**Kick-off: 25 mm bellows vacuum suction cup**

We supply vacuum grippers for pick-and-place robots. Our customers lift cartons, filled bags and small electronic parts, and they want a bellows cup they can replace themselves when it wears. We expect to sell 20,000 a year, as bare cups. The fitting stays on the robot.

**Lifting.** One cup carries 0.8 kg at rest with a safety factor of two, so it must hold 16 N straight down at 0.6 bar of vacuum. The supply can reach 0.9 bar. The cup must close by at least 4 mm to take up height differences and lift the work clear, then open again when vented. It must seat on faces tilted by up to 15 degrees in any direction.

**Room.** Cups stand in rows at 30 mm pitch and must not touch, even when pressed flat. From the fitting's shoulder to the work, the free cup may be 15 mm high at most. It may weigh up to 3 g.

**Fitting.** The cup goes onto our push-in fitting, which has a flat shoulder, 14 mm across flats. Below it is a stem 5.2 to 5.3 mm in diameter and 4.4 mm long. The stem ends in a button 7.2 mm in diameter and 1.5 mm long, with a nose coned at 30 to 40 degrees to the axis. A 4 mm air passage runs through it and must stay open while the cup is closed. These sizes are nominal. An operator must be able to fit a cup by hand, without tools, with no more than 50 N.

**Surroundings.** The cup works indoors at 10 to 50 °C, against abrasive board. Some of the work is sensitive to static, so charge must drain into the earthed fitting. The resistance from the face that touches the work to the fitting must lie between 10³ and 10⁹ ohms.

Materials, processes and suppliers are open.

## Design

**What 16 N asks of the lip**

At 0.6 bar, 16 N needs 16 / 0.06 = 267 mm² of evacuated area, a circle of 18.4 mm. The seal never works at its full outer edge, because the lip peels inward before it lets go. I choose a 26 mm lip over a waist that opens to 14.2 mm. If the effective seal lies midway, at 20.1 mm, the hold is 317 mm² × 0.06 = 19 N. A pull test has to confirm that.

The 30 mm pitch limits the lip from above. Its sloping part runs from a radius of about 9.2 mm to 13 mm at 26 degrees. Laid flat, it gains about 0.4 mm a side, so the lip grows to about 27 mm and leaves 3 mm between neighbours.

**One fold, because two do not fit**

Two folds would give more travel and tilt. But a second fold of the same width and slope adds about 6.7 mm, and a 14.5 mm cup has only 0.5 mm left under the limit. That is less than a single wall of 0.8 mm. So there is one fold, 23 mm across, between cones of 33 degrees.

The travel comes from the lip flattening and the fold closing. The underside of the fold's bead is 7.25 mm above the work. The flattened lip with its bumps is about 1.3 mm thick, which leaves 6 mm before they meet. The upper cone flexes a little as well, so I estimate 6.5 mm in all.

Tilt is harder. At 15 degrees the lip's opposite edges differ in height by 26 × sin 15° = 6.7 mm. That is more than the straight travel, so the far side of the bellows must stretch open while the near side closes.

**A wall that is hinge, guide and spring**

- **Lower cone:** it does most of the bending and is 0.8 mm thick. The wall grows to about 1 mm at the waist.
- **Upper cone:** it thickens from about 0.9 mm beside the fold to about 1.3 mm under the neck, so bending stays away from the fitting.
- **Fold:** a round bead 1.1 mm thick hoops the rim against buckling inward under vacuum.
- **Bends:** the waist has radii of 2.05 mm outside and 2.85 mm inside, and the groove inside the fold has 0.5 mm, because a notch in a flexing wall starts a crack. Smaller radii at the waist would make it narrower than 14.2 mm under so high a fold. A small rounded ring step, 16.5 mm across, sits in the waist.
- **Lip:** it thins from about 1 mm at the waist to about 0.8 mm at the edge, so the edge follows the work first. The flat sealing land is 0.3 mm wide.
- **Bumps:** eight ovals, 0.4 mm high, stand on the lip's upper face. The closed fold lands on them instead of on a full ring of smooth, tacky rubber, so it can part again on venting.

**Holding on to the button**

A steel ring moulded into the neck would grip firmly. A ring of 14 × 8 × 2 mm weighs 1.6 g and displaces only 0.25 g of rubber, which takes a 2 g cup to about 3.4 g. A thinner ring would weigh less, but its 8 mm bore would still leave only 0.4 mm round the button for the displaced rubber. The neck is therefore plain rubber, 15 mm across.

The bore has three working zones:

- **Mouth and lead-in:** 6 mm at the top, then a rounded ledge and a cone that guide the button.
- **Throat:** 4.8 mm across and straight for about 0.6 mm. A 5.2 mm stem stretches it by 8%, which makes the seal. The 7.2 mm button stretches it by 50% on the way through.
- **Pocket:** 9 mm across, leaving 0.9 mm round the button for the displaced throat.

The throat ends 3.6 mm below the top face, and the button starts at 4.4 mm. That 0.8 mm lets the throat, dragged along by the button, snap free behind it. The price is that the loaded cup slides down by 0.8 mm before it hangs on the button. With the squash of the rubber, I estimate 1.9 to 2.4 mm of give at 16 N.

The bearing face round a 5.2 mm stem is π/4 × (7.2² − 5.2²) = 19.5 mm², so 16 N presses on it with 0.8 MPa.

**Keeping the air path open**

There are no cables or sensors in the cup, and the hose belongs to the fitting. The seated button ends 8.6 mm above the lip's plane. After 6.5 mm of travel it is still 2.1 mm clear of a flat work surface. The opening round the 4 mm passage is then π × 4 × 2.1 = 26 mm², twice the passage's own 12.6 mm².

**Soft, tough and slightly conductive**

Silicone seals well but wears and tears too easily on board. Polyurethane resists both. Ordinary thermoplastic grades are too stiff and insulate, so I specify a black semi-conductive thermoplastic polyurethane (TPU) of 60 Shore A, accepted from 55 to 65. Each lot is tested for 10³ to 10⁹ ohms from lip to neck and at least 400% elongation.

**Moulding a hollow shape in one shot**

20,000 a year is about 80 per working day. Cast polyurethane with an hour's cure gives some eight cups a shift from each mould, so it needs about ten moulds. One injection mould covers the volume.

- Two split jaws form the groove between fold and lip. The ring-shaped parting lines run round the bead, the neck's top edge and the lip's lower outer edge. The joints between the jaws cross the groove and the lip's edge, so no line crosses the lip's underside.
- A mushroom core forms the chamber. The fold's inside is 19 mm across and the waist 14.2 mm, so stripping stretches the waist by 34%.
- A pin from above forms mouth, lead-in and throat, which only widen upward. A poppet in the core's head forms the pocket and pushes the cup off. The two meet at the throat's foot, which keeps flash off the sealing band.
- The neck is 5.1 mm thick at the throat and sets last. A 3.8 mm sprue on the 4.5 mm wide top ring feeds it directly. The cut leaves a spot 0.1 mm high under the fitting's shoulder, away from the seal.

**From mould to robot**

The cup is stripped, the sprue cut, the flash trimmed and any release agent washed off. Resistance and hardness are measured, the cup is leak-tested on a smooth plate, and it is packed so that the lip stays free.

The operator presses the neck on with a thumb inside the cup until it snaps. I estimate 23 to 38 N dry. A tacky cup or a blunt button may not seat dry and has to be wetted. Pushing only on the outside of a dry neck rolls it in.

**Check against the brief**

- **16 N at 0.6 bar, 0.8 kg:** to be tested; estimate 19 N. Acceleration uses up part of the factor of two.
- **0.9 bar:** missed by a freshly wetted neck, which may hold only 24 N against the lip's 28.5 N. The wall is to be tested; I estimate its stress below 3 MPa, where such polyurethane tears at 15 MPa or more.
- **4 mm of closing and return:** to be tested; estimate 6.5 mm. Under the full 16 N the neck gives back up to 2.4 mm, so the work rises by 6.5 − 2.4 = 4.1 mm, or by 4.9 mm under the payload's 8 N, which squashes the rubber half as far. With fold and neck 1 mm lower it might rise by only about 3 mm, which falls short. The taller wall may spring back less readily, so the test has to show both the rise and the return.
- **15 degrees of tilt:** to be tested. This is the least certain target.
- **30 mm pitch:** met. Even 3 mm of lip growth would leave 1 mm.
- **15 mm height:** met as fitted, 14.5 mm. If the neck stays down on the stem after a load, it is 14.5 + 0.8 = 15.3 mm, which misses. Unless a test shows that the neck slides back by itself, it must be made at least 0.3 mm shorter below the throat, with the fold left where it is.
- **3 g:** met; 1.67 cm³ × 1.2 g/cm³ = 2.0 g.
- **Air passage open when closed:** to be tested; 2.1 mm clear on flat work at the estimated travel. A bag that bulges into the cup has to be tried.
- **Hand fitting within 50 N:** to be tested, with wetting as the fallback. If push and hold grow alike, the tighter throat raises the 38 N to about 38 × 28.5 / 24 = 45 N. Pulling a worn cup off by hand has to be tried with that throat too.
- **Resistance, 10 to 50 °C and abrasion:** to be tested once a compound is chosen.
- **20,000 a year:** met by one mould. At 80 a day, an eight-hour shift leaves 480 / 80 = 6 minutes a cup, and a 5.1 mm wall sets in a minute or two.

Weak spots:

- Side load and fatigue life are not worked out. Either could drop the work, so a sideways pull test must set the robot's acceleration, and a cycling test the cup's service life.
- The neck's hold on a wet button is estimated at only 24 N or more, so a snagged load at 0.9 bar could pull a freshly wetted cup off. The lip can then pull with about 19 × 0.9 / 0.6 = 28.5 N, and with more if it seals farther out. So the throat must be made tighter until, in a pull test at 0.9 bar, the lip lets go before the wet neck does, and the cup must still go on with 50 N.
- The melt joins in the neck opposite the sprue. First samples are flexed and leak-tested there, and the thick neck is measured for sink.
- A real fitting must be measured before the pin and the poppet are cut.

The model below doesn't have the tighter throat. It must be drawn before the mould is ordered, and no cup is sold until the tests above are done.

design.py (build123d, millimetres) builds the pieces and their assembly, and ends with product, the parts list, where each made piece names the folder of its shop programs. Its other words: bodies: what moves as one, the first standing still; order: each copy with the way it comes from, and how far; show: about six seconds of the product at work; stands: false if it is held, hung or bolted down; mounted: what a wall, door or bench holds; part_of: the larger machine; limbs: a latch, tab or flap that bends as part of its piece; carries: the load of its use; yearly: how many are made in a year; spec: the ratings, loads, sizes and flows of such a product; tools: tool points with their payload.

FILE: design.py
"""Single-bellows vacuum suction cup of the 25 mm class, sold bare: one moulding in semi-conductive polyurethane.

The neck snaps over the button of the robot's fitting. Air is drawn from under the
lip through chamber and bore, the bellows closes and lifts the work, and its own
wall opens it again when the cup is vented.
"""
from math import cos, radians, sin, tan

from build123d import *


HEIGHT = 14.5

# The compound that is ordered, and what each lot is tested to. Ordinary TPU is too stiff and doesn't drain static.
MATERIAL = "TPU"
GRADE = {
    "compound": "semi-conductive polyurethane, black, 60 Shore A",
    "shore_a": [55, 65],  # ISO 48-4
    "ohms_lip_to_neck": [1e3, 1e9],
    "elongation_at_break_percent": 400,  # at least, ISO 37: the cup is stretched over its core and over the button
}

# Neck
NECK_D = 15
NECK_BLEND = 3
GATE_D = 3.8  # the sprue is cut off the top face, and leaves a spot 0.1 high under the fitting's shoulder

# Bore, for a push-in fitting (G1/8 or M5, sold apart): its stem seals in the throat, its button holds in the pocket.
# A thumb inside the cup presses the neck on, with about 35 N; a tacky cup or a blunt button is wetted first.
# The fitting's sizes are assumed: stem 5.2 to 5.3 across and 4.4 long, button 7.2 across and 1.5 long,
# with a nose that is coned at 30 to 40 degrees to the axis
MOUTH_D = 6
MOUTH_DEPTH = 1.2
MOUTH_FILLET = 0.4
LEDGE = 0.2  # wide and deep: it slopes, so that the button slides over it
LEDGE_ROUND = 0.3
LEAD_IN = 1.5  # depth of the cone from the ledge to the throat
THROAT_D = 4.8
THROAT_LENGTH = 0.7  # it ends 0.8 above the seated button, which drags it along before it snaps free
THROAT_BLEND = 1
POCKET_D = 9  # room for the throat to bend aside
POCKET_DEPTH = 1.9
POCKET_FILLET = 0.5

# Fold: two cones that run toward the rim, and the bead that hoops it
FOLD_D = 23
FOLD_Z = 7.8  # 1 lower, the loaded cup would lift the work by only about 3
FOLD_SLOPE = 33
FOLD_ROUND = 1
BEAD = 1.1
WAIST_ROUND = 2.05  # keeps the waist 14.2 wide inside
STEP_D = 16.5  # the small ring step in the waist, just above the lip
STEP_Z = 4.8
STEP_ROUND = 0.5  # crest and both blends: the wall bends here, and a notch would crack
WALL = 0.8  # of the lower cone; it grows to 1 at the waist
GROOVE_ROUND = 0.5  # inside the fold
ROOF_SLOPE = 25  # the upper cone thickens toward the neck
ROOF_BLEND = 2

# Lip
LIP_D = 26
LIP_EDGE = 0.75
LIP_SLOPE = 26
LIP_UNDER_SLOPE = 24  # the lip thins toward its edge
LIP_LAND = 0.3  # the sealing land

# Oval bumps, on which the closed fold lands
BUMPS = 8
BUMP_CIRCLE_D = 21.6
BUMP_LENGTH = 1.9  # along the circle
BUMP_WIDTH = 1.6
BUMP_HEIGHT = 0.4

VACUUM_BAR = 0.9  # the deepest; it usually works at 0.6
HOLD_N = 16  # at 0.6 bar
PAYLOAD_KG = 0.8  # half of that hold
TILT = 15
WAIST_BAND = 1

LEDGE_Z = HEIGHT - MOUTH_DEPTH
THROAT_Z = LEDGE_Z - LEDGE - LEAD_IN
POCKET_Z = THROAT_Z - THROAT_LENGTH
ROOF_Z = POCKET_Z - POCKET_DEPTH


def at_radius(point, slope, r):
    """The (r, z) at that radius on the cone that rises from point toward the axis."""
    return r, point[1] + (point[0] - r) * tan(radians(slope))


def at_height(point, slope, z):
    """The (r, z) at that height on the same cone."""
    return point[0] - (z - point[1]) / tan(radians(slope)), z


def waist(lip, lip_slope, fold):
    """The (r, z) where a cone of the lip meets a lower cone of the fold."""
    gap = at_radius(fold, -FOLD_SLOPE, lip[0])[1] - lip[1]
    return at_radius(lip, lip_slope, lip[0] - gap / (tan(radians(lip_slope)) + tan(radians(FOLD_SLOPE))))


# Corners of the half section before they are rounded, as (r, z): outside, then inside
LIP_TOP = (LIP_D / 2, LIP_EDGE)
RIM = (FOLD_D / 2, FOLD_Z)
WAIST = waist(LIP_TOP, LIP_SLOPE, RIM)
NECK_ROOT = at_radius(RIM, FOLD_SLOPE, NECK_D / 2)

LIP_SEAL = (LIP_D / 2 - LIP_LAND, 0)
GROOVE = (FOLD_D / 2 - WALL / sin(radians(FOLD_SLOPE)), FOLD_Z)
INNER_WAIST = waist(LIP_SEAL, LIP_UNDER_SLOPE, GROOVE)
ROOF_EDGE = at_height(GROOVE, ROOF_SLOPE, ROOF_Z)

MOUTH_FOOT = (MOUTH_D / 2, LEDGE_Z)
LEDGE_EDGE = (MOUTH_D / 2 - LEDGE, LEDGE_Z - LEDGE)
THROAT_TOP = (THROAT_D / 2, THROAT_Z)
THROAT_FOOT = (THROAT_D / 2, POCKET_Z)
POCKET_EDGE = (POCKET_D / 2, POCKET_Z)

WAIST_SETBACK = WAIST_ROUND / sin(radians(FOLD_SLOPE + LIP_SLOPE) / 2)
WAIST_LEAN = radians(FOLD_SLOPE - LIP_SLOPE) / 2
LIP_HINGE_R = WAIST[0] + WAIST_SETBACK * cos(WAIST_LEAN) - WAIST_ROUND
LIP_HINGE_Z = WAIST[1] + WAIST_SETBACK * sin(WAIST_LEAN)
FOLD_HINGE_R, FOLD_HINGE_Z = at_height(RIM, -FOLD_SLOPE, LIP_HINGE_Z + WAIST_BAND)


def corner(sketch, point):
    """The vertex of a half section at (r, z)."""
    return sketch.vertices().sort_by_distance((*point, 0))[0]


def make_cup():
    # A bump is the cap of an ovoid that is sunk into the lip
    ovoid_r = (BUMP_WIDTH**2 / 4 + BUMP_HEIGHT**2) / (2 * BUMP_HEIGHT)
    with BuildPart() as bump:
        with BuildSketch(Plane.XY.offset(BUMP_HEIGHT - ovoid_r)):
            Ellipse(ovoid_r, ovoid_r * BUMP_LENGTH / BUMP_WIDTH)
            split(bisect_by=Plane.YZ)
        revolve(axis=Axis((0, 0, BUMP_HEIGHT - ovoid_r), (0, 1, 0)))

    with BuildPart() as cup:
        with BuildSketch(Plane.XZ) as outside:
            Polygon((0, 0), (LIP_D / 2, 0), LIP_TOP, WAIST, RIM, NECK_ROOT, (NECK_D / 2, HEIGHT), (0, HEIGHT), align=None)
            fillet(corner(outside, WAIST), WAIST_ROUND)
            fillet(corner(outside, RIM), FOLD_ROUND)
            fillet(corner(outside, NECK_ROOT), NECK_BLEND)
            with Locations(Location((STEP_D / 2 - STEP_ROUND, STEP_Z), 180)):
                Circle(STEP_ROUND)
            fillet(outside.vertices().sort_by_distance((STEP_D / 2, STEP_Z, 0))[:2], STEP_ROUND)
            with Locations(RIM):
                SlotOverall(3 * BEAD, BEAD, align=(Align.MAX, Align.CENTER))
        revolve(axis=Axis.Z)

        # Bumps, square to the lip and evenly spaced
        r, z = at_radius(LIP_TOP, LIP_SLOPE, BUMP_CIRCLE_D / 2)
        with PolarLocations(0, BUMPS, start_angle=180 / BUMPS):
            with Locations(Location((r, 0, z), (0, LIP_SLOPE, 0))):
                add(bump.part)

        # Vacuum chamber
        with BuildSketch(Plane.XZ) as chamber:
            Polygon((0, 0), LIP_SEAL, INNER_WAIST, GROOVE, ROOF_EDGE, (0, ROOF_Z), align=None)
            fillet(corner(chamber, INNER_WAIST), WAIST_ROUND + WALL)
            fillet(corner(chamber, GROOVE), GROOVE_ROUND)
            fillet(corner(chamber, ROOF_EDGE), ROOF_BLEND)
        revolve(axis=Axis.Z, mode=Mode.SUBTRACT)

        # Bore: pocket, throat, lead-in, ledge and mouth
        with BuildSketch(Plane.XZ) as bore:
            Polygon((0, ROOF_Z), (POCKET_D / 2, ROOF_Z), POCKET_EDGE, THROAT_FOOT, THROAT_TOP, LEDGE_EDGE, MOUTH_FOOT,
                    (MOUTH_D / 2, HEIGHT), (0, HEIGHT), align=None)
            fillet(corner(bore, POCKET_EDGE), POCKET_FILLET)
            fillet(corner(bore, THROAT_TOP), THROAT_BLEND)
            fillet(corner(bore, LEDGE_EDGE), LEDGE_ROUND)
            fillet(corner(bore, MOUTH_FOOT), MOUTH_FILLET)
        revolve(axis=Axis.Z, mode=Mode.SUBTRACT)
    return cup.part


if __name__ == "__main__":
    assembly = Compound(children=[
        Location((0, 0, 0)) * make_cup(),  # Cup-1
    ])

product = {
    "name": "Bellows vacuum suction cup, 25 mm",
    "yearly": 20000,
    "part_of": "vacuum gripper of a pick-and-place robot",
    "pieces": {"Cup": {"folder": "cup", "material": MATERIAL, "grade": GRADE, "finish": "black rubber"}},
    "bodies": {"cup": ["Cup-1"]},
    "limbs": [
        {"name": "lip", "of": "Cup-1", "box": [[-LIP_D, -LIP_D, -1], [LIP_D, LIP_D, LIP_HINGE_Z]],
         "at": [LIP_HINGE_R, 0, LIP_HINGE_Z], "axis": [0, 1, 0], "range": [0, TILT]},
        {"name": "fold", "of": "Cup-1", "box": [[-FOLD_D, -FOLD_D, FOLD_HINGE_Z], [FOLD_D, FOLD_D, HEIGHT + 1]],
         "at": [-FOLD_HINGE_R, 0, FOLD_HINGE_Z], "axis": [0, 1, 0], "range": [0, TILT]},
    ],
    "order": [{"put": ["Cup-1"]}],
    "stands": False,
    "mounted": ["Cup-1"],  # in use it hangs by its neck on the robot's fitting; taken off, it stands on its lip
    "tools": [{"on": "Cup-1", "at": [0, 0, 0], "payload_kg": PAYLOAD_KG}],
    "carries": [{"on": ["Cup-1"], "newtons": HOLD_N}],
    "show": [
        {"move": {"lip": TILT}, "seconds": 1.2},  # the lip seats on a slanted face
        {"move": {"fold": TILT}, "seconds": 1},
        {"move": {"lip": TILT, "fold": TILT}, "seconds": 0.8},
        {"move": {"lip": 0, "fold": 0}, "seconds": 1},  # vented, it springs open
        {"move": {"lip": TILT, "fold": TILT}, "seconds": 1},
        {"move": {"lip": 0, "fold": 0}, "seconds": 1},
    ],
    "spec": {
        "size": [LIP_D, LIP_D, HEIGHT],
        "grams": 2,
        "celsius": [10, 50],
        "flows": [{"of": "air", "bar": -VACUUM_BAR, "in": [0, 0, LIP_EDGE], "out": [0, 0, HEIGHT - MOUTH_DEPTH / 2], "bore": 4}],
    },
}
